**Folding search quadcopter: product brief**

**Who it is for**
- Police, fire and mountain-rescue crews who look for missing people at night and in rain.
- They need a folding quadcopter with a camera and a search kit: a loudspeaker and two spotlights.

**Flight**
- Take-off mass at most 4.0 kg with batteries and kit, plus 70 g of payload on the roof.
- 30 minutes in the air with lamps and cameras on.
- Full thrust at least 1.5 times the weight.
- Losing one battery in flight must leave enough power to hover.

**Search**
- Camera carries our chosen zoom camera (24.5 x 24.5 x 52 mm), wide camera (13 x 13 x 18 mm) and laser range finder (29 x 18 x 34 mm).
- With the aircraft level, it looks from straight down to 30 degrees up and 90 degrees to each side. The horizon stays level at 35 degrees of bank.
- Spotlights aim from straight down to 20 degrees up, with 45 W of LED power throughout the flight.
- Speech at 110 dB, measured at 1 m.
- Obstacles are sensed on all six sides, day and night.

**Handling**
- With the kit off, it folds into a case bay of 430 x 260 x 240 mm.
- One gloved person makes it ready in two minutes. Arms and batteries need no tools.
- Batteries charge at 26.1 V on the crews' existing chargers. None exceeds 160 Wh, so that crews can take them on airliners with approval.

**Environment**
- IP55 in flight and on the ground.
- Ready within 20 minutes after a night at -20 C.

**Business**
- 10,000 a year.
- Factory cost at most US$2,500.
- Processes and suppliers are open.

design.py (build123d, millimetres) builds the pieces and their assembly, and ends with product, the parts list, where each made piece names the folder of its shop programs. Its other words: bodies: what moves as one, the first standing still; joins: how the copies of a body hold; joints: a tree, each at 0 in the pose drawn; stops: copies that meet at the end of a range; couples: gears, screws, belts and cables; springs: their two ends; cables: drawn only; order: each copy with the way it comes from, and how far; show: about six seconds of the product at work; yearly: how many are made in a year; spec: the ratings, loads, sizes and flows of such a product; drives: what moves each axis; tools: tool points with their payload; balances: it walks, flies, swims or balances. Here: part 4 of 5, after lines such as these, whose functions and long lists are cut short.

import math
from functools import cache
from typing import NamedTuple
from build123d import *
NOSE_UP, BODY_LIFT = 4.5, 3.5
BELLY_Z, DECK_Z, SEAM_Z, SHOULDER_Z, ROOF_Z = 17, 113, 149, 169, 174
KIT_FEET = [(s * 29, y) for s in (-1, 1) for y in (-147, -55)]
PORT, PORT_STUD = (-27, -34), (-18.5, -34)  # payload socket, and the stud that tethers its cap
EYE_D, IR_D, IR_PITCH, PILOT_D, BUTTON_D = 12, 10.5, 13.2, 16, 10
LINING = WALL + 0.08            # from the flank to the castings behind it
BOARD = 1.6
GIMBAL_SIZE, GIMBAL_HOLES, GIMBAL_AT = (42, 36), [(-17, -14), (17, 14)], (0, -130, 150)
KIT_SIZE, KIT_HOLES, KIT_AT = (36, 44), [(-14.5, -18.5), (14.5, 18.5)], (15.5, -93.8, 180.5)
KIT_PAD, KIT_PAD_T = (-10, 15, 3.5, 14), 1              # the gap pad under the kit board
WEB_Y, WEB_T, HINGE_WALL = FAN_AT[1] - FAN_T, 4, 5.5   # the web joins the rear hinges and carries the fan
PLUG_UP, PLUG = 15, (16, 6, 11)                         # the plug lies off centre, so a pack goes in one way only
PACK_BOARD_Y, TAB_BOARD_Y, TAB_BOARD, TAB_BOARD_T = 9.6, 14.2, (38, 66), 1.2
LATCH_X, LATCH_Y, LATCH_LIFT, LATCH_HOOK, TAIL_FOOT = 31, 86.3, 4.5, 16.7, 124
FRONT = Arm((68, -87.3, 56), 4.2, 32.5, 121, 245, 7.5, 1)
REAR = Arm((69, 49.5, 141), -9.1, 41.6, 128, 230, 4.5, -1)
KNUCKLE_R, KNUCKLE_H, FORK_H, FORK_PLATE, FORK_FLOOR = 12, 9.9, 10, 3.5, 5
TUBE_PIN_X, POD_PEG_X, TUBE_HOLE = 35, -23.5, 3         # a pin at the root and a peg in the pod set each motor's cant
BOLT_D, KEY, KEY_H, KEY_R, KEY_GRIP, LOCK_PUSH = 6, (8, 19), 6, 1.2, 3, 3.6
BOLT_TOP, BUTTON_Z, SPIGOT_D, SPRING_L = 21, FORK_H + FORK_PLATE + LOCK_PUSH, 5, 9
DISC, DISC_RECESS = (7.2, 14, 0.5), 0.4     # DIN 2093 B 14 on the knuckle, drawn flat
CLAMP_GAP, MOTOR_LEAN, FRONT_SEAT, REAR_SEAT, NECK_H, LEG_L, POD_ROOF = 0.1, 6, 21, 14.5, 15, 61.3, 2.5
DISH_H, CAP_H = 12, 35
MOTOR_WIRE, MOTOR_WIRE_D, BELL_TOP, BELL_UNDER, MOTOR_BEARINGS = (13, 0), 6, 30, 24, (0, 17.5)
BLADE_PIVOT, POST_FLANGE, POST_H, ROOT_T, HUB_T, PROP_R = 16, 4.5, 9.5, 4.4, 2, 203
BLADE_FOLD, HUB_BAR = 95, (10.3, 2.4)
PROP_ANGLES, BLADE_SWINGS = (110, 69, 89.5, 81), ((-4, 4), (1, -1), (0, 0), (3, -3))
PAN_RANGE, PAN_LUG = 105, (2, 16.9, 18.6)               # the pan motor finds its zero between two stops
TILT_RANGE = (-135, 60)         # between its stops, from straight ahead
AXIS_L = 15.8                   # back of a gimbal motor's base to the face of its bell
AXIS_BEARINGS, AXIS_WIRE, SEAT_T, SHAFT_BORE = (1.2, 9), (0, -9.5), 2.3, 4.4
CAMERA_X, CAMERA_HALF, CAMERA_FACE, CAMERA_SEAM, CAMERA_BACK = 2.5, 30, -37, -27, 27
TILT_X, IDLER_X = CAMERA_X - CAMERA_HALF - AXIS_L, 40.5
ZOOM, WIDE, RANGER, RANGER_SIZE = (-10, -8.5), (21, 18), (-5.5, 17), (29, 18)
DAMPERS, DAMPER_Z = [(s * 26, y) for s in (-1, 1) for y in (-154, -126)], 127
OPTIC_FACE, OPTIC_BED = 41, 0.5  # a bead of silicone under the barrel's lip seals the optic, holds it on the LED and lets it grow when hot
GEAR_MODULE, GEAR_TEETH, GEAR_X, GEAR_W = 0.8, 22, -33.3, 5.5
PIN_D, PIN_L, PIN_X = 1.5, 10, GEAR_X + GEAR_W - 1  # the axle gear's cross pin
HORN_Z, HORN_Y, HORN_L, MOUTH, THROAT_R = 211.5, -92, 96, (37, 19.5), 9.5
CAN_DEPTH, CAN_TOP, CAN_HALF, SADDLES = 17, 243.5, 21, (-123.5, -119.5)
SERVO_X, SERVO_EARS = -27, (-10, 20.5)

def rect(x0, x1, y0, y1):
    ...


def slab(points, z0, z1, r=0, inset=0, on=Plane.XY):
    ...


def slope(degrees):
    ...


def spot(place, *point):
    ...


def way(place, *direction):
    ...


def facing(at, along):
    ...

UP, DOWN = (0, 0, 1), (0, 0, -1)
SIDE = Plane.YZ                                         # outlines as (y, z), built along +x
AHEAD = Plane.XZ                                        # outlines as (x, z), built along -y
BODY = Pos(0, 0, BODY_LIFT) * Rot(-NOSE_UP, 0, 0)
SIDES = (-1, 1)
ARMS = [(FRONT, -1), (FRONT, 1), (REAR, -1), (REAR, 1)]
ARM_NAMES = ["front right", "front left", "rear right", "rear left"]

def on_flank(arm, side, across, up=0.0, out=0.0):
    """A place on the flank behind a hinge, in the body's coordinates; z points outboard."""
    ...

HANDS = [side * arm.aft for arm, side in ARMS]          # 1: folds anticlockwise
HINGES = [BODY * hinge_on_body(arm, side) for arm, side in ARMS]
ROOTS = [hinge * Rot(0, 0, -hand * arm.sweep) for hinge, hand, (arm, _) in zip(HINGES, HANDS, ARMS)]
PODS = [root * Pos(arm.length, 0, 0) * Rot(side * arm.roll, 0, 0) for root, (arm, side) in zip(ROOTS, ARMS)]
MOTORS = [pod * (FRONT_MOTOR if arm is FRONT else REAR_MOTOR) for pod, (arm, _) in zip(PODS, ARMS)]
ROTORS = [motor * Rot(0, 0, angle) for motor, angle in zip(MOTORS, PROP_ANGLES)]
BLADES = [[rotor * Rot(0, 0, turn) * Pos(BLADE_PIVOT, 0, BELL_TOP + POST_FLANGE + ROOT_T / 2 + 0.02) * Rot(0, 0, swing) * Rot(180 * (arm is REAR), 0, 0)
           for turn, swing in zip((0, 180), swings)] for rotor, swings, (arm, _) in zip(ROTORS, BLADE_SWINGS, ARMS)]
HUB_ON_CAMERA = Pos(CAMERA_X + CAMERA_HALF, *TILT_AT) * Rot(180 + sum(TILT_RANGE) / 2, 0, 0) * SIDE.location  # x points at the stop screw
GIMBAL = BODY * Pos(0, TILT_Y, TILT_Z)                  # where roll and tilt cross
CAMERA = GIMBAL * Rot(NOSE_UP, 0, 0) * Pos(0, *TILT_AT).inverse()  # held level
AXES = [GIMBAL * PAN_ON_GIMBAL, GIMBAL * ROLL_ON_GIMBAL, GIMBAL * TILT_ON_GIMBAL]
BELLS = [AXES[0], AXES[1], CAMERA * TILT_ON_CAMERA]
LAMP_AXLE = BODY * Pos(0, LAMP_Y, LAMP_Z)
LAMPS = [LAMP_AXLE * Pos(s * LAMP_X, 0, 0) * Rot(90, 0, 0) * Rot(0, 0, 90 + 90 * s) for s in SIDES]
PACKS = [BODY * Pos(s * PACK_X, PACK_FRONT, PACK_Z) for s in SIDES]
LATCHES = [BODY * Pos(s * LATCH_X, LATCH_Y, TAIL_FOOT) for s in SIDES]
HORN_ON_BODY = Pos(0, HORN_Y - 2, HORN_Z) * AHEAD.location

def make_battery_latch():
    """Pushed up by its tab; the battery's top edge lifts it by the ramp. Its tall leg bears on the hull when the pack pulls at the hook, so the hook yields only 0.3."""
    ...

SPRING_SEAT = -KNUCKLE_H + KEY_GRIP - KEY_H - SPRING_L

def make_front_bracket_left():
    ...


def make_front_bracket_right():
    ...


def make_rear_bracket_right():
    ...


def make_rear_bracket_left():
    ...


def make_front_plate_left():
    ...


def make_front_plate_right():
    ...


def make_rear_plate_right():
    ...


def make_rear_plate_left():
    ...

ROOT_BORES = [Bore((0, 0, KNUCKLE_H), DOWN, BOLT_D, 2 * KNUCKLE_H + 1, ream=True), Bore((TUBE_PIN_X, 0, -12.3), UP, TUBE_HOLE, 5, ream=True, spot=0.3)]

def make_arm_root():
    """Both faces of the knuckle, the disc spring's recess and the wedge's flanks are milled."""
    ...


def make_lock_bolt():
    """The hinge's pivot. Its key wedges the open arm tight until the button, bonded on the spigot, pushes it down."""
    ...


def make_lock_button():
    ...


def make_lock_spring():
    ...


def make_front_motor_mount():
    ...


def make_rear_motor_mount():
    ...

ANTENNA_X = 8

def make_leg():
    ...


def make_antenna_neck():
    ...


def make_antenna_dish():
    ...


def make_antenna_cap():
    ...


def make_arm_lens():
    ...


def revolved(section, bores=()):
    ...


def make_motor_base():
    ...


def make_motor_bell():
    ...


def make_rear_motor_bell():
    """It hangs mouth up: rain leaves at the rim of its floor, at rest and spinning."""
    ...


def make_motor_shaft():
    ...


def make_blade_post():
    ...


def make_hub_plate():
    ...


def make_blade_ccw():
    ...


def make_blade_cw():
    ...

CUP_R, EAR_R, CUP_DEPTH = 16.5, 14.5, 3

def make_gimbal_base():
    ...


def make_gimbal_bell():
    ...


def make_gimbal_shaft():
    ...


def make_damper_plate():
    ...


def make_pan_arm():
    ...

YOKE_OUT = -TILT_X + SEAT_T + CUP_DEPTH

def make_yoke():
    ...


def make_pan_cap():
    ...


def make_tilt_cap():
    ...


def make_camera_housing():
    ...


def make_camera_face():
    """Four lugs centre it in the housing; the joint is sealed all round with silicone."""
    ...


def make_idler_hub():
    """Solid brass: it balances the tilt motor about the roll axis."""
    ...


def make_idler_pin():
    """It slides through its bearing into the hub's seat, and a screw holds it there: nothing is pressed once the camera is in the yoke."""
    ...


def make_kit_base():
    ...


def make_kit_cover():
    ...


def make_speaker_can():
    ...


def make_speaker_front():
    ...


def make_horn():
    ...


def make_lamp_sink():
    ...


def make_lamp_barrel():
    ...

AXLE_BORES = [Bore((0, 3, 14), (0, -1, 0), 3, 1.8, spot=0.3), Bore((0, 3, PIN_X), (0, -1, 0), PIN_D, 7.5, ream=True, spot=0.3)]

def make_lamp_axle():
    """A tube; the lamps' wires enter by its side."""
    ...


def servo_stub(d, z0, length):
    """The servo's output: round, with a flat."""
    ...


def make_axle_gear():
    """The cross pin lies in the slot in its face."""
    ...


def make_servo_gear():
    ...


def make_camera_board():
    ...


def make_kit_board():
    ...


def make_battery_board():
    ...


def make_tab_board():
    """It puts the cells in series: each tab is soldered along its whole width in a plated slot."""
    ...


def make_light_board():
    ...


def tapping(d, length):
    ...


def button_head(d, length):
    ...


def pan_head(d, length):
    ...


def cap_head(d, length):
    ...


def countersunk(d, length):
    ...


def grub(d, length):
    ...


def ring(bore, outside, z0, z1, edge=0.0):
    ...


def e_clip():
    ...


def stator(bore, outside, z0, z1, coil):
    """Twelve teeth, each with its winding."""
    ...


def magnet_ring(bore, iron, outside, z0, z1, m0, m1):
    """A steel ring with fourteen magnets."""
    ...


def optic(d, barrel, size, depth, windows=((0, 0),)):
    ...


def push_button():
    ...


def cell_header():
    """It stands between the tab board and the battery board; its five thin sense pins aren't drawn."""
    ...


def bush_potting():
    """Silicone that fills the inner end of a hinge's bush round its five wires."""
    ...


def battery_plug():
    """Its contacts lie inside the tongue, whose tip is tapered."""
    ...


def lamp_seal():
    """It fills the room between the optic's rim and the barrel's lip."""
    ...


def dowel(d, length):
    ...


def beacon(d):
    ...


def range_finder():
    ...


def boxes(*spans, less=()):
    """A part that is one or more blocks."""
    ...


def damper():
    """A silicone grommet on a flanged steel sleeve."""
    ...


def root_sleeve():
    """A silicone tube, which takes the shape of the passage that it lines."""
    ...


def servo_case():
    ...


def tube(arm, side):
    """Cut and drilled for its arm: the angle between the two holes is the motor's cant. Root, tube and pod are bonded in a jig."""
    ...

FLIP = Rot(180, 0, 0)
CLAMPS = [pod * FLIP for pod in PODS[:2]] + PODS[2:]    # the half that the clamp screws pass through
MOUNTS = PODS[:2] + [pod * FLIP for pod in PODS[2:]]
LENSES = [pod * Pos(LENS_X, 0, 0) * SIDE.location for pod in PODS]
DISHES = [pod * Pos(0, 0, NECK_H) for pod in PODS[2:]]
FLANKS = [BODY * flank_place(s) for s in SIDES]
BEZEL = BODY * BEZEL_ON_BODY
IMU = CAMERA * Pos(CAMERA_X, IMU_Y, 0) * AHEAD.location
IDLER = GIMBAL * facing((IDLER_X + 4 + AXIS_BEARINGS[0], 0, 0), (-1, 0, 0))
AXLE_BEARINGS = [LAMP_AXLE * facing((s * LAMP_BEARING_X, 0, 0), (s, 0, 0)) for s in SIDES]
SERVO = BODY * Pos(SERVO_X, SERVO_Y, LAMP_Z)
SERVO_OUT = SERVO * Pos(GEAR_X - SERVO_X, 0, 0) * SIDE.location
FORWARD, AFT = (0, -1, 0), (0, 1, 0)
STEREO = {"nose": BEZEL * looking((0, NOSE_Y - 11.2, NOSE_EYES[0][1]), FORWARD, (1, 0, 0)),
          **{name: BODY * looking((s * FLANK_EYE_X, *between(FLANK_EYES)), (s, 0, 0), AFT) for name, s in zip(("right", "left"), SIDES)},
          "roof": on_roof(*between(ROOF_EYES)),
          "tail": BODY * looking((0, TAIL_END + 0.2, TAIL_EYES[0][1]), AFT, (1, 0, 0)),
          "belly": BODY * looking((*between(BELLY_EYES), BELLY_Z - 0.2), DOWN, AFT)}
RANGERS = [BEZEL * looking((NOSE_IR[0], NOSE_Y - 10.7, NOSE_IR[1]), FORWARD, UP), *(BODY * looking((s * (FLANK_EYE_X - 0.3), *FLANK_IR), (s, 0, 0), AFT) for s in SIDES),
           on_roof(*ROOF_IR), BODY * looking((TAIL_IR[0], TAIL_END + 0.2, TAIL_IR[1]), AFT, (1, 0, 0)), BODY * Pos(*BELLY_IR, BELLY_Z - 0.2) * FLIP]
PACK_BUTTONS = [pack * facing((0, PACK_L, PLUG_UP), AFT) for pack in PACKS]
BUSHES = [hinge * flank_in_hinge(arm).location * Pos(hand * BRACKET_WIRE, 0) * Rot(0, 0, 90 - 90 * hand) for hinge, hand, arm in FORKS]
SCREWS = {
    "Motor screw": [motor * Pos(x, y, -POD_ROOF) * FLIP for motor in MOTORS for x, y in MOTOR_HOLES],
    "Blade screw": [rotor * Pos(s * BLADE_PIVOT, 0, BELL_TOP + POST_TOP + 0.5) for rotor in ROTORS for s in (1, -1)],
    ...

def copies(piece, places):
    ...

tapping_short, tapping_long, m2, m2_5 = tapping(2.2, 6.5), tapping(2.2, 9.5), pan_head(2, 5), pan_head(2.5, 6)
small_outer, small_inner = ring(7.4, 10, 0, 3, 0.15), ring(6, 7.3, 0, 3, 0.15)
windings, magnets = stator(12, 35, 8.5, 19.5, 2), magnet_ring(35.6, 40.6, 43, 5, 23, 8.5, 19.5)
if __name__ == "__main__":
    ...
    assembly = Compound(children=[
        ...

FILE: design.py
        *copies(make_tab_board(), [pack * Pos(0, TAB_BOARD_Y, 0) * AHEAD.location for pack in PACKS]),  # Tab board
        *copies(cell_header(), PACKS),  # Cell header
        *copies(make_battery_board(), [pack * Pos(0, PACK_BOARD_Y, 0) * AHEAD.location for pack in PACKS]),  # Battery board
        *copies(battery_plug(), [pack * Pos(0, 0, PLUG_UP) for pack in PACKS]),  # Battery plug
        *copies(push_button(), PACK_BUTTONS),  # Battery button
        *copies(make_battery_latch(), LATCHES),  # Battery latch

        HINGES[0] * make_front_bracket_right(),  # Front bracket right-1
        HINGES[1] * make_front_bracket_left(),  # Front bracket left-1
        HINGES[2] * make_rear_bracket_right(),  # Rear bracket right-1
        HINGES[3] * make_rear_bracket_left(),  # Rear bracket left-1
        HINGES[0] * make_front_plate_right(),  # Front plate right-1
        HINGES[1] * make_front_plate_left(),  # Front plate left-1
        HINGES[2] * make_rear_plate_right(),  # Rear plate right-1
        HINGES[3] * make_rear_plate_left(),  # Rear plate left-1
        *copies(ring(6.4, 8.1, -LINING - HINGE_WALL, 5.2), BUSHES),  # Cable bush
        *copies(bush_potting(), BUSHES),  # Bush potting
        *copies(make_lock_bolt(), ROOTS),  # Lock bolt
        *copies(make_lock_button(), [root * Pos(0, 0, BUTTON_Z) for root in ROOTS]),  # Lock button
        *copies(make_lock_spring(), [root * Pos(0, 0, SPRING_SEAT) for root in ROOTS] + [latch * Pos(0, 2, 5.6) for latch in LATCHES]),  # Lock spring
        *copies(make_arm_root(), ROOTS),  # Arm root
        *copies(ring(DISC[0], DISC[1], 0, DISC[2]), [root * Pos(0, 0, KNUCKLE_H - DISC_RECESS) for root in ROOTS]),  # Hinge disc spring
        *copies(root_sleeve(), ROOTS),  # Root sleeve
        ROOTS[0] * tube(*ARMS[0]),  # Front tube right-1
        ROOTS[1] * tube(*ARMS[1]),  # Front tube left-1
        ROOTS[2] * tube(*ARMS[2]),  # Rear tube right-1
        ROOTS[3] * tube(*ARMS[3]),  # Rear tube left-1
        *copies(dowel(TUBE_HOLE, 4), [root * Pos(*ROOT_BORES[1].at) for root in ROOTS]),  # Tube pin
        *copies(make_front_motor_mount(), MOUNTS[:2]),  # Front motor mount
        *copies(make_rear_motor_mount(), MOUNTS[2:]),  # Rear motor mount
        *copies(make_leg(), CLAMPS[:2]),  # Leg
        *copies(boxes((ANTENNA_X - 5.5, ANTENNA_X + 5.5, -0.4, 0.4, 16, LEG_L - 1.8)), CLAMPS[:2]),  # Strip antenna
        *copies(make_antenna_neck(), CLAMPS[2:]),  # Antenna neck
        *copies(make_antenna_dish(), DISHES),  # Antenna dish
        *copies(revolved([(0, 6), (16.4, 6), (16.4, 7.6), (13, 7.6), (13, 42), (0, 42)]), DISHES),  # RTK antenna
        *copies(make_antenna_cap(), [dish * Pos(0, 0, DISH_H) for dish in DISHES]),  # Antenna cap
        *copies(make_arm_lens(), LENSES),  # Arm lens
        *copies(make_light_board(), LENSES),  # Light board

        *copies(make_motor_base(), MOTORS),  # Motor base
        *copies(ring(MOTOR_WIRE_D - 0.8, MOTOR_WIRE_D + 0.1, -POD_ROOF, 4.4), [motor * Pos(*MOTOR_WIRE) for motor in MOTORS]),  # Motor wire sleeve
        *copies(windings, MOTORS[:2]),  # Front motor stator
        *copies(windings, MOTORS[2:]),  # Rear motor stator
        *copies(ring(5.7, 9, 0, 4, 0.15), [motor * Pos(0, 0, z) for motor in MOTORS for z in MOTOR_BEARINGS]),  # Motor bearing outer
        *copies(ring(4, 5.6, 0, 4, 0.15), [motor * Pos(0, 0, z) for motor in MOTORS for z in MOTOR_BEARINGS]),  # Motor bearing inner
        *copies(magnets, ROTORS[:2]),  # Front motor rotor
        *copies(magnets, ROTORS[2:]),  # Rear motor rotor
        *copies(make_motor_bell(), ROTORS[:2]),  # Motor bell
        *copies(make_rear_motor_bell(), ROTORS[2:]),  # Rear motor bell
        *copies(make_motor_shaft(), ROTORS),  # Motor shaft
        *copies(ring(4.1, 5.5, MOTOR_BEARINGS[1] + 4, BELL_UNDER), ROTORS),  # Motor wave spring
        *copies(e_clip(), [rotor * Pos(0, 0, -0.62) for rotor in ROTORS]),  # Motor clip
        *copies(make_blade_post(), [rotor * Pos(s * BLADE_PIVOT, 0, BELL_TOP) for rotor in ROTORS for s in (1, -1)]),  # Blade post
        *copies(ring(5.3, 11, 0, 0.5), [rotor * Pos(s * BLADE_PIVOT, 0, BELL_TOP + POST_H - 0.54) for rotor in ROTORS for s in (1, -1)]),  # Blade washer
        *copies(make_hub_plate(), [rotor * Pos(0, 0, BELL_TOP + POST_H) for rotor in ROTORS]),  # Hub plate
        *copies(ring(3.2, 7, 0, 0.5), [place * Pos(0, 0, -0.5) for place in SCREWS["Blade screw"]]),  # Post washer
        *copies(make_blade_cw(), BLADES[0] + BLADES[3]),  # Blade CW
        *copies(make_blade_ccw(), BLADES[1] + BLADES[2]),  # Blade CCW

        AXES[0] * make_damper_plate(),  # Damper plate-1
        *copies(damper(), [BODY * Pos(x, y, DAMPER_Z) for x, y in DAMPERS]),  # Damper
        *copies(make_gimbal_base(), AXES),  # Gimbal base
        *copies(stator(12, 22, 5.5, 10.5, 1.2), AXES),  # Gimbal stator
        *copies(boxes((10.3, 12.5, -2.5, 2.5, 3.5, 4.9)), AXES),  # Angle sensor
        *copies(small_outer, [axis * Pos(0, 0, z) for axis in AXES for z in AXIS_BEARINGS] + [IDLER * Pos(0, 0, AXIS_BEARINGS[0]), *AXLE_BEARINGS]),  # Small bearing outer
        *copies(small_inner, [axis * Pos(0, 0, z) for axis in AXES for z in AXIS_BEARINGS] + [IDLER * Pos(0, 0, AXIS_BEARINGS[0]), *AXLE_BEARINGS]),  # Small bearing inner
        *copies(ring(6.05, 7.3, 12, 12.8), BELLS),  # Gimbal wave washer
        *copies(make_gimbal_bell(), BELLS),  # Gimbal bell
        *copies(magnet_ring(22.4, 24.8, 25.96, 5.5, 12.8, 5.5, 10.5), BELLS),  # Gimbal rotor
        *copies(make_gimbal_shaft(), BELLS),  # Gimbal shaft
        IDLER * make_idler_pin(),  # Idler pin-1
        *copies(ring(SHAFT_BORE - 0.6, SHAFT_BORE + 0.1, -SEAT_T - 0.1, AXIS_L + SEAT_T + 0.1), BELLS),  # Gimbal sleeve
        GIMBAL * make_pan_arm(),  # Pan arm-1
        GIMBAL * make_yoke(),  # Yoke-1
        *copies(make_pan_cap(), [AXES[0] * Pos(0, 0, -7) * FLIP, AXES[1] * Pos(0, 0, -SEAT_T - CUP_DEPTH) * FLIP]),  # Pan cap
        *copies(make_tilt_cap(), [GIMBAL * facing((-YOKE_OUT, 0, 0), (-1, 0, 0)), GIMBAL * facing((IDLER_X + 4 + CUP_DEPTH, 0, 0), (1, 0, 0))]),  # Tilt cap
        CAMERA * make_camera_housing(),  # Camera housing-1
        CAMERA * make_camera_face(),  # Camera face-1
        CAMERA * HUB_ON_CAMERA * make_idler_hub(),  # Idler hub-1
        IMU * make_camera_board(),  # Camera board-1
        CAMERA * Pos(ZOOM[0], CAMERA_FACE - 0.8, ZOOM[1]) * AHEAD.location * optic(24, 8, (24.5, 24.5), 52),  # Zoom camera-1
        CAMERA * Pos(WIDE[0], CAMERA_FACE - 0.2, WIDE[1]) * AHEAD.location * optic(EYE_D, 10, (13, 13), 18),  # Wide camera-1
        CAMERA * Pos(RANGER[0], CAMERA_FACE, RANGER[1]) * AHEAD.location * range_finder(),  # Laser range finder-1

        BODY * make_kit_base(),  # Kit base-1
        BODY * make_kit_cover(),  # Kit cover-1
        BODY * Pos(*KIT_AT) * make_kit_board(),  # Kit board-1
        BODY * Pos(*KIT_AT) * slab(rect(*KIT_PAD), -KIT_PAD_T, 0, 1),  # Gap pad-1
        *copies(ring(3, 4, -4, 0), [BODY * Pos(x, y, ROOF_Z) for x, y in KIT_FEET]),  # Kit insert
        BODY * Pos(*PORT, ROOF_Z) * boxes((-6, 6, -11, 11, 0, 9), (-1.25, 1.25, -4.15, 4.15, -6.4, 0)),  # Kit plug-1
        SERVO * servo_case(),  # Servo case-1
        SERVO_OUT * servo_stub(5, 0, SERVO_X - GEAR_X + 4),  # Servo output-1
        SERVO_OUT * make_servo_gear(),  # Servo gear-1
        LAMP_AXLE * Pos(GEAR_X, 0, 0) * SIDE.location * Rot(0, 0, 180 / GEAR_TEETH) * make_axle_gear(),  # Axle gear-1
        LAMP_AXLE * SIDE.location * Rot(0, 0, -90) * make_lamp_axle(),  # Lamp axle-1
        LAMP_AXLE * facing((PIN_X, -PIN_L / 2, 0), AFT) * dowel(PIN_D, PIN_L),  # Gear pin-1
        LAMP_AXLE * facing((AXLE_BORES[0].at[2], 0, 0), AFT) * ring(2.5, 3.1, 1.4, 3.8),  # Axle sleeve-1
        *copies(make_lamp_sink(), LAMPS),  # Lamp sink
        *copies(revolved([(0, 10.5), (11.8, 10.5), (11.8, 12), (4, 12), (4, 13), (0, 13)]), LAMPS),  # Lamp LED
        *copies(revolved([(4.2, 12), (5.5, 12), (10, 23), (12.45, 39), (12.45, OPTIC_FACE), (8, OPTIC_FACE), (5, 39.5), (0, OPTIC_FACE), (0, 16), (4.2, 16)]), LAMPS),  # Lamp optic
        *copies(lamp_seal(), LAMPS),  # Lamp seal
        *copies(make_lamp_barrel(), LAMPS),  # Lamp barrel
        BODY * make_speaker_can(),  # Speaker can-1
        BODY * make_speaker_front(),  # Speaker front-1
        BODY * facing((0, HORN_Y, HORN_Z), AFT) * revolved([(7, 0), (13, 0), (13, 4), (11, 5), (11, 12), (0, 12), (0, 3), (7, 2)]),  # Speaker driver-1
        BODY * HORN_ON_BODY * make_horn(),  # Horn-1
        BODY * facing((0, HORN_Y + CAN_DEPTH, 231), AFT) * beacon(8),  # Strobe-1

        *copies(button_head(3, 6), SCREWS["Motor screw"]),  # Motor screw
        *copies(button_head(3, 18), SCREWS["Blade screw"]),  # Blade screw
        *copies(tapping(2.2, 13), SCREWS["Clamp screw"]),  # Clamp screw
        *copies(tapping_short, SCREWS["Dish screw"]),  # Dish screw
        *copies(countersunk(3, 12), SCREWS["Bracket screw"]),  # Bracket screw
        *copies(button_head(2.5, 8), SCREWS["Plate screw"]),  # Plate screw
        *copies(grub(3, 3), SCREWS["Play screw"]),  # Play screw
        *copies(button_head(2.5, 8), SCREWS["Side frame screw"]),  # Side frame screw
        *copies(tapping_long, SCREWS["Belly screw"]),  # Belly screw
        *copies(tapping_long, SCREWS["Shell screw"]),  # Shell screw
        *copies(tapping_short, SCREWS["Cheek screw"]),  # Cheek screw
        *copies(tapping_short, SCREWS["Bezel screw"]),  # Bezel screw
        *copies(tapping_long, SCREWS["Tail screw"]),  # Tail screw
        *copies(pan_head(2, 6), SCREWS["Controller screw"]),  # Controller screw
        *copies(m2_5, SCREWS["Flight board screw"]),  # Flight board screw
        *copies(m2_5, SCREWS["Power board screw"]),  # Power board screw
        *copies(tapping_short, SCREWS["Gimbal board screw"]),  # Gimbal board screw
        *copies(button_head(3, 14), SCREWS["Fan screw"]),  # Fan screw
        *copies(tapping(2.9, 22), SCREWS["Damper screw"]),  # Damper screw
        *copies(m2, SCREWS["Base screw"]),  # Base screw
        *copies(m2, SCREWS["Bell screw"]),  # Bell screw
        *copies(button_head(3, 14), SCREWS["Idler screw"]),  # Idler screw
        *copies(cap_head(2, 4), SCREWS["Tilt stop screw"]),  # Tilt stop screw
        *copies(cap_head(2, 6), SCREWS["Camera screw"]),  # Camera screw
        *copies(pan_head(2, 4), SCREWS["Camera board screw"]),  # Camera board screw
        *copies(button_head(3, 6), SCREWS["Kit screw"]),  # Kit screw
        *copies(pan_head(2, 8), SCREWS["Kit cover screw"]),  # Kit cover screw
        *copies(m2, SCREWS["Kit board screw"]),  # Kit board screw
        *copies(m2, SCREWS["Servo screw"]),  # Servo screw
        *copies(tapping_short, SCREWS["Can screw"]),  # Can screw
        *copies(tapping_long, SCREWS["Speaker screw"]),  # Speaker screw
        *copies(grub(3, 3), SCREWS["Lamp set screw"]),  # Lamp set screw
    ])


# ---------------------------------------------------------------- the product
GREY, DARK, PALE, BLACK = "#55585a plastic", "#3a3d3d plastic", "#96989c plastic", "#232525 plastic"
GREY_PAINT, DARK_PAINT = "#55585a paint", "#2f3232 paint"
SHELL, NYLON, ACETAL, DIE_CAST, ALLOY = "PC-ABS", "PA6-GF30", "acetal (POM)", "aluminium A380", "aluminium 6061-T6"
MADE = {
    (SHELL, GREY): ["Hull", "Top shell", "Tail cover", "Belly", "Bay floor", "Leg", "Kit cover", "Speaker can", "Speaker front"],
    (SHELL, DARK): ["Battery half", "Battery lid", "Antenna dish", "Antenna cap", "Tilt cap", "Lock button", "Fan duct"],
    (SHELL, PALE): ["Nose bezel", "Pan cap"],
    ("ASA", "#666a69 plastic"): ["Horn"],
    ("PC", "clear"): ["Arm lens"],
    (NYLON, GREY): ["Side frame right", "Side frame left", "Front motor mount"],
    (NYLON, DARK): ["Rear motor mount", "Antenna neck", "Blade CW", "Blade CCW"],
    (NYLON, PALE): ["Damper plate"],
    (ACETAL, "#c8321e plastic"): ["Battery latch"],
    (ACETAL, "white plastic"): ["Axle gear", "Servo gear"],
    (DIE_CAST, "aluminium"): ["Main frame", "Front beam"],
    (DIE_CAST, GREY_PAINT): [f"{end} {part} {side}" for end in ("Front", "Rear") for part in ("bracket", "plate") for side in ("right", "left")] + ["Kit base"],
    (DIE_CAST, "#85878a paint"): ["Pan arm"],
    (DIE_CAST, DARK_PAINT): ["Arm root", "Hub plate", "Yoke", "Camera housing", "Lamp sink"],
    (DIE_CAST, "#484b4c paint"): ["Camera face"],
    (ALLOY, "#262828 anodised"): ["Motor base", "Motor bell", "Rear motor bell", "Gimbal base", "Gimbal bell"],
    ("aluminium 7075-T6", "#262828 anodised"): ["Blade post"],
    (ALLOY, "#6e7070 anodised"): ["Lamp barrel"],
    ("aluminium 6063-T6", "aluminium"): ["Heat sink"],
    ("brass C360", DARK_PAINT): ["Idler hub"],
    ("stainless steel 420", "stainless steel"): ["Motor shaft"],
    ("stainless steel 303", "stainless steel"): ["Gimbal shaft", "Idler pin"],
    ("stainless steel 304", "stainless steel"): ["Lock bolt", "Lock spring", "Lamp axle"],
    ("FR4", "black"): ["Power board", "Speed controller", "Flight board", "Gimbal board", "Camera board", "Kit board", "Battery board", "Tab board", "Light board"],
}
ROTOR_MOTOR, GIMBAL_MOTOR = "frameless outrunner motor 3511, 320 rpm/V, 26 V 17 A", "frameless gimbal motor 2205, 9 V 0.5 A"
SERVO_UNIT, SMALL_BEARING = "geared micro servo 5 V, 0.5 N m, with angle sensor", "ball bearing MR106-2Z 6 x 10 x 3"
STEREO_UNIT = "stereo camera module 3.3 V, base {} mm, with one serial link"
BOUGHT = {  # name: what is bought, finish, grams
    "Battery socket": ("blind-mate blade socket, 2 power and 4 signal poles, 70 A", BLACK, 6),
    "Battery plug": ("blind-mate shrouded blade plug, 2 power and 4 signal poles, 70 A", BLACK, 6),
    "Battery seal": ("self-adhesive connector gasket, closed-cell foam 3.2", "black foam", 0.2),
    "Battery button": ("sealed push button 10 mm, 3.3 V, with a ring of four LEDs", BLACK, 2),
    "Power button": ("sealed push button 10 mm, 3.3 V 50 mA", BLACK, 2),
    "Cell": ("lithium polymer pouch cell 3.73 V 5880 mAh, tabs 18 x 0.2", "aluminium", 98),
    "Cell header": ("board-to-board header, two 3.5 mm copper posts 70 A and five sense pins", BLACK, 2),
    "Cell heater": ("heating film on 3 mm foam, 24 V 12 W, with thermistor and 60 C thermal cut-out", "black foam", 4),
    "Vision and radio module": ("vision processor and radio module 5 V 12 W", "steel", 32),
    "Fan": ("fan 40 x 40 x 10, 5 V 1 W, IP55", BLACK, 15),
    "Inertial module": ("damped inertial module 3.3 V: two gyros and accelerometers, two barometers under foam", BLACK, 6),
    "Nose stereo camera": (STEREO_UNIT.format(80), "black gloss plastic", 9),
    "Long stereo camera": (STEREO_UNIT.format(64), "black gloss plastic", 8),
    "Short stereo camera": (STEREO_UNIT.format(56), "black gloss plastic", 8),
    "Infrared ranger": ("infrared time-of-flight module 3.3 V, pulse output", "black gloss plastic", 4),
    "Pilot camera": ("low-light camera module 1080p 3.3 V, with serial link", "black gloss plastic", 10),
    "Beacon": ("sealed LED beacon 5 V 1 W", "clear", 2),
    "Payload socket": ("sealed USB-C socket 48 V 5 A", BLACK, 2),
    "Port cap": ("tethered silicone cap for a USB-C socket", "black silicone", 0.3),
    "Kit plug": ("sealed USB-C plug 48 V 5 A", DARK, 4),
    "Blade washer": ("wave spring washer 5.3 x 11, 15 N at 0.5 high", "blackened steel", 0.1),
    "Cable bush": ("silicone cable sleeve 6.4 x 8", "black silicone", 0.2),
    "Bush potting": ("neutral-cure silicone potting compound", "black silicone", 0.1),
    "Gimbal grommet": ("slit silicone grommet 2.4 x 8", "black silicone", 0.3),
    "Gap pad": ("self-adhesive thermal gap pad 25 x 10.5 x 1, 3 W/m K", "grey silicone", 0.8),
    "Root sleeve": ("silicone cable sleeve 14 x 15", "black silicone", 0.6),
    "Motor wire sleeve": ("silicone cable sleeve 5.2 x 6", "black silicone", 0.1),
    "Gimbal sleeve": ("slit silicone cable sleeve 3.8 x 4.5", "black silicone", 0.1),
    "Axle sleeve": ("silicone cable sleeve 2.5 x 3.1", "black silicone", 0.01),
    "Hinge disc spring": ("disc spring DIN 2093 B 14 x 7.2 x 0.5, free height 0.9", "blackened steel", 0.4),
    "Motor wave spring": ("wave spring washer stack 4.1 x 5.5, 20 N at 2.5 high", "steel", 0.1),
    "Intake filter": ("self-adhesive filter foam 20 ppi, water-repellent", "black foam", 0.1),
    "Outlet filter": ("self-adhesive filter foam 20 ppi, water-repellent", "black foam", 0.1),
    "Shell gasket": ("self-adhesive closed-cell foam tape 1.5 x 0.8", "black foam", 0.1),
    "Foot pad": ("self-adhesive rubber foot 20 x 5.5 x 2", "black rubber", 0.3),
    **{f"{end} tube {side}": ("carbon fibre tube 20 x 18", "#2c2e2e plastic", grams) for end, grams in (("Front", 19), ("Rear", 18)) for side in ("right", "left")},
    "Strip antenna": ("strip antenna 2.4 and 5.8 GHz", "white plastic", 1),
    "RTK antenna": ("GNSS RTK receiver module 3.3 V, with helix antenna and compass", "copper", 22),
    "Front motor stator": (ROTOR_MOTOR, "copper", 56),
    "Front motor rotor": (ROTOR_MOTOR, "steel", 36),
    "Rear motor stator": (f"{ROTOR_MOTOR}, black", "copper", 56),
    "Rear motor rotor": (f"{ROTOR_MOTOR}, black", "blackened steel", 36),
    "Gimbal stator": (GIMBAL_MOTOR, "copper", 10),
    "Gimbal rotor": (GIMBAL_MOTOR, "steel", 6),
    "Angle sensor": ("linear Hall angle sensor pair 3.3 V", BLACK, 0.05),
    "Small bearing outer": (SMALL_BEARING, "steel", 0.5),
    "Small bearing inner": (SMALL_BEARING, "steel", 0.3),
    "Gimbal wave washer": ("wave spring washer 6 x 7.3, 10 N at 0.8 high", "steel", 0.05),
    "Damper": ("silicone vibration damper with steel sleeve", "#a0a2a0 silicone", 3),
    "Zoom camera": ("zoom camera module 48 MP 5 V", "#2a1c1e gloss plastic", 62),
    "Wide camera": ("wide camera module 12 MP 3.3 V", "black gloss plastic", 6),
    "Laser range finder": ("laser range finder module 1200 m 5 V", "#e8e8e4 gloss plastic", 24),
    "Servo case": (SERVO_UNIT, BLACK, 11),
    "Servo output": (SERVO_UNIT, "steel", 1),
    "Lamp LED": ("LED on metal core 18 V 30 W with thermistor", "aluminium", 3),
    "Lamp optic": ("collimator lens 25 mm, 14 degrees", "#1c1e1e clear", 6),
    "Lamp seal": ("neutral-cure silicone sealant", "black silicone", 0.03),
    "Speaker driver": ("compression driver 4 ohm 15 W", "steel", 30),
    "Strobe": ("sealed colour LED strobe 5 V 2 W", "clear", 1),
}
STANDARD = {
    "BEARING 684": ["Motor bearing outer", "Motor bearing inner"], "DIN6799 3.2": ["Motor clip"], "INSERT M3x4": ["Kit insert"], "ISO7089 M3": ["Post washer"], "ISO2338 3x4": ["Tube pin"],
    "ISO7380 M3x6": ["Motor screw", "Kit screw"], "ISO7380 M3x14": ["Fan screw", "Idler screw"], "ISO7380 M3x18": ["Blade screw"], "ISO7380 M2.5x8": ["Plate screw", "Side frame screw"],
    "ISO10642 M3x12": ["Bracket screw"], "ISO4762 M2x6": ["Camera screw"], "ISO4026 M3x3": ["Lamp set screw", "Play screw"], "ISO2338 1.5x10": ["Gear pin"],
    "ISO7045 M2x4": ["Camera board screw"], "ISO7045 M2x5": ["Base screw", "Bell screw", "Kit board screw", "Servo screw"], "ISO7045 M2x6": ["Controller screw"],
    "ISO7045 M2x8": ["Kit cover screw"], "ISO4762 M2x4": ["Tilt stop screw"],
    "ISO7045 M2.5x6": ["Flight board screw", "Power board screw"],
    "TAPPING 2.2x6.5": ["Bezel screw", "Cheek screw", "Dish screw", "Gimbal board screw", "Can screw"],
    "TAPPING 2.2x9.5": ["Belly screw", "Shell screw", "Tail screw", "Speaker screw"],
    "TAPPING 2.2x13": ["Clamp screw"], "TAPPING 2.9x22": ["Damper screw"],
}
PIECES = {name: {"folder": name.lower().replace(" ", "_"), "material": material, "finish": finish} for (material, finish), names in MADE.items() for name in names}
PIECES |= {name: {"bought": what, "finish": finish, "grams": grams} for name, (what, finish, grams) in BOUGHT.items()}
PIECES |= {name: {"bought": what, **({"finish": "blackened steel"} if "screw" in name else {})} for what, names in STANDARD.items() for name in names}
for name in ("Damper", "Cable bush", "Bush potting", "Gimbal grommet", "Gap pad", "Port cap", "Root sleeve", "Motor wire sleeve", "Gimbal sleeve", "Axle sleeve", "Lamp seal"):
    PIECES[name]["material"] = "silicone"
for name in ("Intake filter", "Outlet filter", "Shell gasket", "Battery seal"):
    PIECES[name]["material"] = "foam"
PIECES["Foot pad"]["material"] = "rubber"


def some(name, *numbers):
    return [f"{name}-{n}" for n in numbers]


def share(k, **counts):
    """The copies of the k-th unit, from each piece's count a unit (_ stands for a space)."""
    return [copy for name, count in counts.items() for copy in some(name.replace("_", " "), *range(k * count + 1, (k + 1) * count + 1))]


def xyz(vector):
    return [round(v, 4) for v in vector]

def joint(name, kind, on, moves, place, axis=UP, **more):
    return {"name": name, "type": kind, "on": on, "moves": moves, "at": xyz(place.position), "axis": xyz(way(place, *axis)), **more}


def put(names, place=BODY, side=UP, travel=30, **more):
    return {"put": [names] if isinstance(names, str) else names, "from": xyz(way(place, *side)), "travel": travel, **more}


def route(name, place, *moves):
    return {"put": [name], "path": [xyz(way(place, *move)) for move in moves]}


def first(name):
    return {"put": [name]}


def screws(name, *numbers, travel=16):
    """Screws that go in side by side."""
    numbers = numbers or range(1, len(SCREWS[name]) + 1)
    return put(some(name, *numbers), SCREWS[name][numbers[0] - 1], UP, travel)


def group(name, *steps):
    return {"group": name, "steps": list(steps)}


BODIES, JOINS, JOINTS, STOPS, SPRINGS, DRIVES, ORDER = {"frame": ["Hull-1"]}, [], [], [], [], [], []
ARM_STEPS, PROP_STEPS = {FRONT: [], REAR: []}, []

for k, ((arm, side), name, hand) in enumerate(zip(ARMS, ARM_NAMES, HANDS)):
    n, m, front = k + 1, k % 2 + 1, arm is FRONT
    end, wing = name.capitalize().split()
    bracket, plate, pipe, mount = f"{end} bracket {wing}-1", f"{end} plate {wing}-1", f"{end} tube {wing}-1", f"{end} motor mount-{m}"
    clamp = f"Leg-{m}" if front else f"Antenna neck-{m}"
    blades = some("Blade CW" if k in (0, 3) else "Blade CCW", *((1, 2) if front else (3, 4)))
    root, bolt, button, spring, lens, light, base, shaft, clip, hub = share(
        k, Arm_root=1, Lock_bolt=1, Lock_button=1, Lock_spring=1, Arm_lens=1, Light_board=1, Motor_base=1, Motor_shaft=1, Motor_clip=1, Hub_plate=1)
    bell, bush, potting = f"Motor bell-{m}" if front else f"Rear motor bell-{m}", *share(k, Cable_bush=1, Bush_potting=1)
    outer, inner, posts = share(k, Motor_bearing_outer=2), share(k, Motor_bearing_inner=2), share(k, Blade_post=2)
    washers, coils, magnets = share(k, Blade_washer=2), f"{end} motor stator-{m}", f"{end} motor rotor-{m}"
    disc, lining, sleeve, spacer, pin = share(k, Hinge_disc_spring=1, Root_sleeve=1, Motor_wire_sleeve=1, Motor_wave_spring=1, Tube_pin=1)
    aerial = [f"Strip antenna-{m}"] if front else share(m - 1, Antenna_dish=1, RTK_antenna=1, Antenna_cap=1, Dish_screw=2)
    BODIES[f"{name} arm"] = [root, disc, lining, pipe, pin, mount, clamp, lens, light, base, sleeve, coils, *outer, *aerial, *share(k, Motor_screw=4, Clamp_screw=4)]
    BODIES[f"{name} lock"] = [bolt, button]
    BODIES[f"{name} rotor"] = [bell, magnets, shaft, spacer, clip, hub, *inner, *posts, *washers, *share(k, Post_washer=2, Blade_screw=2)]
    BODIES |= {f"{name} blade {j + 1}": [blade] for j, blade in enumerate(blades)}
    JOINS += [[pipe, root, "glue"], [mount, pipe, "glue"], [lens, mount, "glue"], [light, lens, "glue"], [button, bolt, "glue"], [bush, bracket, "press"], [potting, bush, "glue"], [coils, base, "glue"],
              [magnets, bell, "glue"], [shaft, bell, "press"], *([ring_, base, "press"] for ring_ in outer), *([ring_, shaft, "glue"] for ring_ in inner), [clip, shaft, "snap"],
              [pin, root, "press"], [lining, root, "press"], [sleeve, base, "press"]]
    JOINS += [[aerial[0], clamp, "glue"]] if front else [[aerial[1], aerial[0], "glue"], [aerial[2], aerial[0], "glue"]]

    # Before an arm is folded, its blades are laid together, pointing inward, clear of the body and of the other arm's.
    up, folds = 1 if front else -1, [[-BLADE_FOLD - swing, BLADE_FOLD - swing] for swing in BLADE_SWINGS[k]]
    stow = {f"{name} lock": -LOCK_PUSH, f"{name} rotor": round(up * 90 + up * hand * (8 if front else 16) - PROP_ANGLES[k], 1),
            **{f"{name} blade {j + 1}": up * turn - BLADE_SWINGS[k][j] for j, turn in enumerate((90, -90))}}
    JOINTS += [joint(f"{name} lock", "slide", "frame", f"{name} lock", ROOTS[k], range=[-LOCK_PUSH, 0]),
               joint(f"{name} fold", "hinge", "frame", f"{name} arm", ROOTS[k], (0, 0, hand), range=[0, arm.fold], after=stow, holds_by=[bolt, root], **({"lifted": True} if front else {})),
               joint(f"{name} rotor", "hinge", f"{name} arm", f"{name} rotor", MOTORS[k]),
               *(joint(f"{name} blade {j + 1}", "hinge", f"{name} rotor", f"{name} blade {j + 1}", BLADES[k][j], (0, 0, up), range=folds[j], holds_by=[washers[j], blades[j]]) for j in (0, 1))]
    STOPS += [{"joint": f"{name} blade {j + 1}", "at": at, "between": [blades[j], hub]} for j in (0, 1) for at in folds[j]]
    STOPS += [{"joint": f"{name} fold", "at": at, "between": [root, bracket]} for at in (0, arm.fold)]
    STOPS += [{"joint": f"{name} lock", "at": 0, "between": [bolt, root]}, {"joint": f"{name} lock", "at": -LOCK_PUSH, "between": [button, plate]}]
    SPRINGS.append({"copy": spring, "from": ["frame", xyz(spot(ROOTS[k], 0, 0, SPRING_SEAT))], "to": [f"{name} lock", xyz(spot(ROOTS[k], 0, 0, SPRING_SEAT + SPRING_L))]})
    DRIVES.append({"joint": f"{name} rotor", "by": [coils, magnets], "rated": 0.3, "peak": 0.5, "speed": 36000})

    motor = MOTORS[k]
    ORDER += [group(f"{name} bell", first(bell), put(shaft, motor, UP, 34), put(magnets, motor, DOWN, 30)),
              group(f"{name} motor", first(base), put([outer[0], inner[0]], motor, DOWN, 6), put([outer[1], inner[1]], motor, UP, 6), put(sleeve, motor, DOWN, 6), put(coils, motor, UP, 18),
                    put(spacer, motor, UP, 3), put(f"@{name} bell", motor, UP, 26), put(clip, ROTORS[k], (-1, 0, 0), 25)),
              group(f"{name} light", first(lens), put(light, LENSES[k], DOWN, 4)),
              group(f"{name} mount", first(mount), put(f"@{name} motor", motor, UP, 8), screws("Motor screw", *range(4 * k + 1, 4 * k + 5), travel=28),
                    put(f"@{name} light", MOUNTS[k], DOWN, 22))]
    if front:
        ORDER.append(group(f"{name} leg", first(clamp), put(aerial[0], CLAMPS[k], DOWN, 62)))
    steps = [first(root), put(lining, ROOTS[k], (1, 0, 0), 40), put(pipe, ROOTS[k], (1, 0, 0), 20), put(pin, ROOTS[k], DOWN, 6), put(f"@{name} mount", MOUNTS[k], UP, 22), put(f"@{name} leg" if front else clamp, CLAMPS[k], UP, 14),
             screws("Clamp screw", *range(4 * k + 1, 4 * k + 5))]
    if not front:
        steps += [put(aerial[0], PODS[k], UP, 5), screws("Dish screw", 2 * m - 1, 2 * m, travel=24), put(aerial[1], PODS[k], UP, 12), put(aerial[2], PODS[k], UP, 34)]
    ORDER.append(group(f"{name} arm", *steps))
    ARM_STEPS[arm] += [
        put(bracket, BODY * on_flank(arm, side, 0), UP, 10), screws("Bracket screw", *range(4 * k + 1, 4 * k + 5), travel=13),
        put(bush, BODY * on_flank(arm, side, 0), UP, 55), put(spring, ROOTS[k], UP, 35), put(bolt, ROOTS[k], UP, 24),
        put(f"@{name} arm", ROOTS[k], UP, 33), {"put": [potting], "in_place": "poured"}, put(disc, ROOTS[k], UP, 13), put(plate, ROOTS[k], UP, 12), screws("Plate screw", *range(3 * k + 1, 3 * k + 4), travel=10),
        screws("Play screw", n, travel=6), put(button, ROOTS[k], UP, 6)]
    PROP_STEPS += [put(posts, motor, UP, 5), put(blades, motor, UP, 9), put(washers, motor, UP, 5), put(hub, motor, UP, 8), put(share(k, Post_washer=2), motor, UP, 3),
                   screws("Blade screw", 2 * k + 1, 2 * k + 2, travel=20)]

# Gimbal. Each motor has a wound side and a side with the magnets.
WOUND = [share(k, Gimbal_base=1, Gimbal_stator=1, Angle_sensor=1, Small_bearing_outer=2, Base_screw=3) for k in range(3)]
TURNING = [share(k, Gimbal_bell=1, Gimbal_rotor=1, Gimbal_shaft=1, Gimbal_wave_washer=1, Small_bearing_inner=2, Bell_screw=3, Gimbal_sleeve=1) for k in range(3)]
MODULES = ["Zoom camera-1", "Wide camera-1", "Laser range finder-1"]
BODIES["pan"] = ["Pan arm-1", *some("Pan cap", 1, 2), *WOUND[0], *WOUND[1]]
BODIES["roll"] = ["Yoke-1", *some("Tilt cap", 1, 2), *TURNING[1], *WOUND[2], "Small bearing outer-7"]
BODIES["camera"] = ["Camera housing-1", "Camera face-1", "Idler hub-1", "Camera board-1", "Idler pin-1", "Idler screw-1", "Tilt stop screw-1", "Small bearing inner-7", *MODULES, *TURNING[2],
                    *share(0, Camera_screw=2, Camera_board_screw=2)]
for k, name in enumerate(("pan", "roll", "tilt")):
    (base, coils, sensor, *outer), (bell, magnets, shaft, washer, *inner), axis = WOUND[k][:5], TURNING[k][:6], AXES[k]
    JOINS += [[coils, base, "glue"], [sensor, base, "glue"], [magnets, bell, "glue"], [shaft, bell, "press"], *([ring_, base, "press"] for ring_ in outer), *([ring_, shaft, "glue"] for ring_ in inner)]
    JOINS.append([f"Gimbal sleeve-{k + 1}", shaft, "press"])
    DRIVES.append({"joint": f"camera {name}", "by": [coils, magnets], "rated": 0.03, "peak": 0.04, "speed": 100})  # 0.08 N m an ampere
    ORDER += [group(f"{name} bell", first(bell), put(magnets, axis, DOWN, 10)),
              group(f"{name} motor", first(base), put([outer[0], inner[0]], axis, DOWN, 6), put([outer[1], inner[1]], axis, UP, 5), put(sensor, axis, UP, 10), put(coils, axis, UP, 10),
                    put(shaft, axis, DOWN, 17), put(washer, axis, UP, 5), put(f"@{name} bell", axis, UP, 13))]
JOINS += [*([module, "Camera face-1", "glue"] for module in MODULES), ["Idler hub-1", "Camera housing-1", "glue"],
          ["Small bearing inner-7", "Idler pin-1", "glue"], ["Small bearing outer-7", "Yoke-1", "press"], ["Camera face-1", "Camera housing-1", "glue"],
          *([cap, "Pan arm-1", "glue"] for cap in some("Pan cap", 1, 2)), *([cap, "Yoke-1", "glue"] for cap in some("Tilt cap", 1, 2))]  # with silicone that peels off for service
STOPS += [{"joint": "camera pan", "at": s * PAN_RANGE, "between": ["Pan arm-1", "Damper plate-1"]} for s in SIDES]
STOPS += [{"joint": "camera tilt", "at": at + NOSE_UP, "between": ["Tilt stop screw-1", "Yoke-1"]} for at in TILT_RANGE]
JOINTS += [joint("camera pan", "hinge", "frame", "pan", AXES[0], range=[-PAN_RANGE, PAN_RANGE]), joint("camera roll", "hinge", "pan", "roll", AXES[1], range=[-45, 45]),
           joint("camera tilt", "hinge", "roll", "camera", GIMBAL, (-1, 0, 0), range=[at + NOSE_UP for at in TILT_RANGE])]
ORDER += [group("camera front", first("Camera face-1"), *(put(module, CAMERA, AFT, 15) for module in MODULES)),
          group("camera", first("Camera housing-1"), put("@tilt motor", CAMERA, (-1, 0, 0), 5), *(screws("Bell screw", j, travel=8) for j in (7, 8, 9)), put("Idler hub-1", CAMERA, (1, 0, 0), 5),
                put("Camera board-1", CAMERA, FORWARD, 10), screws("Camera board screw"), put("@camera front", CAMERA, FORWARD, 45), screws("Camera screw")),
          group("pan arm", first("Pan arm-1"), put("@pan motor", GIMBAL, UP, 5), screws("Base screw", 1, 2, 3, travel=10)),  # while nothing hangs under these screws
          group("gimbal", first("Yoke-1"), put(["Small bearing outer-7", "Small bearing inner-7"], IDLER, DOWN, 8), put("@roll motor", GIMBAL, AFT, 5), screws("Bell screw", 4, 5, 6),
                put("@camera", GIMBAL, FORWARD, 50), screws("Base screw", 7, 8, 9), put("Gimbal sleeve-3", AXES[2], DOWN, 26), put("Idler pin-1", IDLER, DOWN, 14), screws("Idler screw", travel=18),
                screws("Tilt stop screw"), put("Tilt cap-1", GIMBAL, (-1, 0, 0), 4), put("Tilt cap-2", GIMBAL, (1, 0, 0), 4), put("@pan arm", GIMBAL, AFT, 30), screws("Base screw", 4, 5, 6),
                put("Gimbal sleeve-2", AXES[1], DOWN, 26), put("Pan cap-2", GIMBAL, AFT, 4), put("Gimbal sleeve-1", AXES[0], UP, 22), put("Pan cap-1", GIMBAL, DOWN, 4),
                put("Damper plate-1", GIMBAL, UP, 15), screws("Bell screw", 1, 2, 3), put(some("Damper", 1, 2, 3, 4), GIMBAL, DOWN, 8))]

# Search kit
BODIES["lamps"] = ["Lamp axle-1", "Axle gear-1", "Gear pin-1", "Axle sleeve-1", *some("Small bearing inner", 8, 9), *share(0, Lamp_sink=2, Lamp_LED=2, Lamp_optic=2, Lamp_seal=2, Lamp_barrel=2, Lamp_set_screw=2)]
BODIES["servo"] = ["Servo output-1", "Servo gear-1"]
JOINTS += [joint("lamp tilt", "hinge", "frame", "lamps", LAMP_AXLE, (-1, 0, 0), range=[-90, 30]), joint("servo", "hinge", "frame", "servo", SERVO, (-1, 0, 0))]
DRIVES.append({"joint": "lamp tilt", "by": ["Servo case-1", "Servo output-1"], "rated": 0.15, "peak": 0.45, "speed": 120})
JOINS += [["Axle gear-1", "Lamp axle-1", "press"], ["Gear pin-1", "Lamp axle-1", "press"], ["Axle sleeve-1", "Lamp axle-1", "press"], ["Servo gear-1", "Servo output-1", "press"],
          ["Horn-1", "Speaker front-1", "glue"], ["Horn-1", "Kit cover-1", "glue"], ["Speaker front-1", "Kit cover-1", "glue"], ["Speaker driver-1", "Speaker front-1", "glue"],
          ["Strobe-1", "Speaker can-1", "glue"], ["Gap pad-1", "Kit base-1", "glue"], *([ring_, "Lamp axle-1", "glue"] for ring_ in some("Small bearing inner", 8, 9))]
JOINS.append(["Kit plug-1", "Payload socket-1", "press"])  # it is plugged in, and held by the socket's detent springs
JOINS += [[insert, "Top shell-1", "press"] for insert in share(0, Kit_insert=4)]  # they are knurled and melted in
# No plug passes the axle: the bare ends of each lamp's lead go in at its side hole and out through the sink, and are soldered to the LED before the barrel closes it.
# Lamps, servo, speaker and strobe are plugged to the board while the box is open; the cover goes on last, with the speaker on it.
LAMP_STEPS = []
for k, (lamp, s) in enumerate(zip(LAMPS, SIDES)):
    sink, led, lens, seal, barrel = share(k, Lamp_sink=1, Lamp_LED=1, Lamp_optic=1, Lamp_seal=1, Lamp_barrel=1)
    JOINS += [[led, sink, "glue"], [barrel, sink, "glue"]]  # heat-conducting silicone cement
    JOINS += [[seal, lens, "glue"], [seal, barrel, "glue"]]  # the bead is laid on the optic's rim, and the barrel goes on while it is wet
    LAMP_STEPS += [put(sink, BODY, (s, 0, 0), 12), screws("Lamp set screw", k + 1, travel=5), put(led, lamp, UP, 5), put(lens, lamp, UP, 5), {"put": [seal], "in_place": "poured"}, put(barrel, lamp, UP, 36)]
ORDER += [group("axle", first("Lamp axle-1"), put(["Gear pin-1", "Axle sleeve-1"], BODY, AFT, 10), put("Axle gear-1", BODY, (-1, 0, 0), 42),
                *(put([f"Small bearing outer-{8 + k}", f"Small bearing inner-{8 + k}"], BODY, (s, 0, 0), 16) for k, s in enumerate(SIDES)), *LAMP_STEPS),
          group("servo", {"put": ["Servo case-1", "Servo output-1"]}, put("Servo gear-1", BODY, (-1, 0, 0), 6)),
          group("speaker front", first("Speaker front-1"), put("Speaker driver-1", BODY, AFT, 5)),
          group("kit top", first("Kit cover-1"), put("Speaker can-1", travel=8), screws("Can screw", travel=9), put("Strobe-1", BODY, AFT, 8),
                route("@speaker front", BODY, (0, -13, 0), (0, 0, 50)), screws("Speaker screw", travel=10), put("Horn-1", BODY, FORWARD, 8)),
          group("kit", first("Kit base-1"), put("Gap pad-1"), put("Kit board-1"), screws("Kit board screw"), put("@axle"), route("@servo", BODY, (0, 1.7, 0), (0, 0, 25)), screws("Servo screw"),
                put("@kit top", travel=15), screws("Kit cover screw"))]

# Batteries
for k, (pack, latch, name) in enumerate(zip(PACKS, LATCHES, ("right", "left"))):
    cells, heaters = share(k, Cell=6), share(k, Cell_heater=2)
    half, lid, tabs, header, pcb, plug, button, catch = share(k, Battery_half=1, Battery_lid=1, Tab_board=1, Cell_header=1, Battery_board=1, Battery_plug=1, Battery_button=1, Battery_latch=1)
    BODIES[f"{name} battery"], BODIES[f"{name} latch"] = [half, lid, *cells, *heaters, tabs, header, pcb, plug, button], [catch]
    JOINS += [[lid, half, "weld"], [plug, pcb, "solder"], [button, half, "glue"], [f"Battery socket-{k + 1}", "Power board-1", "solder"], [f"Battery seal-{k + 1}", "Hull-1", "glue"],
              *([a, b, "glue"] for a, b in zip([half, heaters[1], *cells], [heaters[1], *cells, heaters[0]])), *([part, tabs, "solder"] for part in (*cells, header)), [header, pcb, "solder"]]
    JOINTS += [joint(f"{name} latch", "slide", "frame", f"{name} latch", latch, range=[0, LATCH_LIFT]),
               joint(f"{name} battery", "slide", "frame", f"{name} battery", pack, AFT, range=[0, 100], after={f"{name} latch": LATCH_LIFT}, comes_out=True, holds_by=[catch, (half, lid)[k]])]
    STOPS += [{"joint": f"{name} latch", "at": at, "between": [catch, "Tail cover-1"]} for at in (0, LATCH_LIFT)]
    SPRINGS.append({"copy": f"Lock spring-{5 + k}", "from": [f"{name} latch", xyz(spot(latch, 0, 2, 5.6))], "to": ["frame", xyz(spot(latch, 0, 2, 5.6 + SPRING_L))]})
    ORDER += [group(f"{name} battery board", first(pcb), put(plug, pack, FORWARD, 5)),
              group(f"{name} cells", first(heaters[1]), *(put(layer, pack, (1, 0, 0), 10) for layer in (*cells, heaters[0])),
                    *(put(part, pack, FORWARD, 6) for part in (tabs, header, f"@{name} battery board"))),
              group(f"{name} battery", first(half), put(f"@{name} cells", pack, (1, 0, 0), 25), put(button, pack, (1, 0, 0), 12), put(lid, pack, (1, 0, 0), 25)),
              group(f"{name} latch", first(catch), put(f"Lock spring-{5 + k}", latch, UP, 8))]

# Body. Each ranger goes in before the stereo camera whose bar lies behind it.
SENSORS = {"nose": ("Nose bezel-1", "Nose stereo camera-1"), "right": ("Top shell-1", "Long stereo camera-1"), "left": ("Top shell-1", "Long stereo camera-2"),
           "roof": ("Top shell-1", "Long stereo camera-3"), "tail": ("Tail cover-1", "Short stereo camera-1"), "belly": ("Belly-1", "Short stereo camera-2")}
SENSOR_STEPS = {}
for k, (name, (shell, camera)) in enumerate(SENSORS.items()):
    JOINS += [[f"Infrared ranger-{k + 1}", shell, "glue"], [camera, shell, "glue"]]
    SENSOR_STEPS.setdefault(shell, [first(shell)]).extend([put(f"Infrared ranger-{k + 1}", RANGERS[k], DOWN, 7), put(camera, STEREO[name], DOWN, 7)])
# The bezel's rim is bedded in silicone all round: above the seam on the top shell, and below it on the hull as the body is closed.
JOINS += [["Pilot camera-1", "Nose bezel-1", "glue"], ["Nose bezel-1", "Top shell-1", "glue"], ["Nose bezel-1", "Hull-1", "glue"], ["Beacon-2", "Belly-1", "glue"], ["Beacon-3", "Belly-1", "glue"],
          *([part, "Top shell-1", "glue"] for part in ("Beacon-1", "Power button-1", "Payload socket-1")), *([part, "Hull-1", "glue"] for part in ("Intake filter-1", "Shell gasket-1", "Shell gasket-2")),
          ["Outlet filter-1", "Tail cover-1", "glue"], ["Foot pad-1", "Side frame right-1", "glue"], ["Foot pad-2", "Side frame left-1", "glue"], ["Bay floor-1", "Belly-1", "weld"],
          ["Vision and radio module-1", "Flight board-1", "solder"], ["Inertial module-1", "Flight board-1", "solder"], ["Heat sink-1", "Vision and radio module-1", "glue"],
          ["Fan duct-1", "Fan-1", "glue"], ["Gimbal grommet-1", "Hull-1", "press"], ["Port cap-1", "Top shell-1", "snap"]]
# The arms are plugged to the speed controllers before the flight board covers them, and every other lead before the top shell goes on.
# The tail's lead is laid over the fan then, and is plugged to its sensors last.
ORDER += [group("bezel", *SENSOR_STEPS["Nose bezel-1"], put("Pilot camera-1", BEZEL, AFT, 13)),
          group("top", *SENSOR_STEPS["Top shell-1"], put(["Beacon-1", "Power button-1", "Payload socket-1", *share(0, Kit_insert=4)], travel=10), put("Port cap-1", travel=5),
                put("@bezel", BEZEL, FORWARD, 14), screws("Bezel screw", travel=8)),
          group("tail", *SENSOR_STEPS["Tail cover-1"], put("Outlet filter-1", BODY, FORWARD, 14), put("@right latch", BODY, FORWARD, 26), put("@left latch", BODY, FORWARD, 26)),
          group("belly", *SENSOR_STEPS["Belly-1"], put(some("Beacon", 2, 3), BODY, DOWN, 8), put("Bay floor-1", travel=6)),
          group("power", first("Front beam-1"), put("Power board-1", BODY, AFT, 5), put(some("Battery socket", 1, 2), BODY, AFT, 5), screws("Power board screw")),
          group("core", first("Main frame-1"), put("Fan-1", BODY, AFT, 20), screws("Fan screw"), put(share(0, Speed_controller=4)), screws("Controller screw")),
          group("flight", first("Flight board-1"), put(["Vision and radio module-1", "Inertial module-1"]), put("Heat sink-1")),
          first("Hull-1"), put(some("Battery seal", 1, 2), BODY, AFT, 5), put("@power", travel=112), put("Intake filter-1", travel=40), put("@core", travel=45),
          put("Gimbal board-1", travel=10), screws("Gimbal board screw"), *ARM_STEPS[FRONT],
          *(step for k, name in enumerate(("right", "left")) for step in (put(f"Side frame {name}-1", FLANKS[k], UP, 12), screws("Side frame screw", *range(5 * k + 1, 5 * k + 6)))),
          put(some("Foot pad", 1, 2), BODY, DOWN, 4), *ARM_STEPS[REAR], put("@belly", BODY, AFT, 160), screws("Belly screw", 1, 2), screws("Belly screw", 3, 4),
          put("@flight", travel=30), screws("Flight board screw"), put("Fan duct-1"), route("@gimbal", BODY, (0, 0, -15), (0, -90, 0)), screws("Damper screw", travel=23),
          put("Gimbal grommet-1", travel=6), put(some("Shell gasket", 1, 2), travel=10), put("@top", travel=28), screws("Shell screw", travel=52), screws("Cheek screw", 1, 2, travel=8), screws("Cheek screw", 3, 4, travel=8),
          put("@tail", BODY, AFT, 8), screws("Tail screw", travel=24), *PROP_STEPS, put("@kit", travel=10), screws("Kit screw", travel=8), put("Kit plug-1", travel=9),
          *(put(f"@{name} battery", BODY, AFT, 170, aside={f"Battery latch-{k + 1}": xyz(way(BODY, 0, 0, LATCH_LIFT))}) for k, name in enumerate(("right", "left")))]


def cable(d, finish, *runs, bend=4):
    """runs: (body, place, points...). The cable goes straight from point to point and bends round each, at a radius of bend x d."""
    stops = [(body, spot(place, *point)) for body, place, *points in runs for point in points]
    legs = [b - a for (_, a), (_, b) in zip(stops, stops[1:])]
    through = [(*stops[0], legs[0])]
    for k, ((body, at), u, v) in enumerate(zip(stops[1:], legs, legs[1:])):
        reach = min(max(bend * d * slope(u.get_angle(v) / 2), 1), u.length * (0.49 if k else 0.9), v.length * (0.49 if k < len(legs) - 2 else 0.9))
        through += [(body, at - u.normalized() * reach, u), (body, at + v.normalized() * reach, v)]
    through.append((*stops[-1], legs[-1]))
    return {"d": d, "finish": finish, "through": [[body, xyz(at), xyz(along.normalized())] for body, at, along in through]}


def leaving(place, pad, high, body="frame"):
    """A cable's first run, from a pad up from its board; a negative height leaves by the underside."""
    return body, place, (*pad, BOARD * (high > 0)), (*pad, BOARD * (high > 0) + high)


def arriving(run):
    return *run[:2], *reversed(run[2:])


def aboard(*points):
    return "frame", BODY, *points


RED, WIRE, FLEX, FEP = "red silicone", "black silicone", "#b87318 plastic", "black plastic"
SUPPLY_D = 3                    # 1.5 mm2 in silicone; the phases are 1.5 mm2 in thin FEP for 200 C
GIMBAL_BOARD, KIT_BOARD = BODY * Pos(*GIMBAL_AT), BODY * Pos(*KIT_AT)
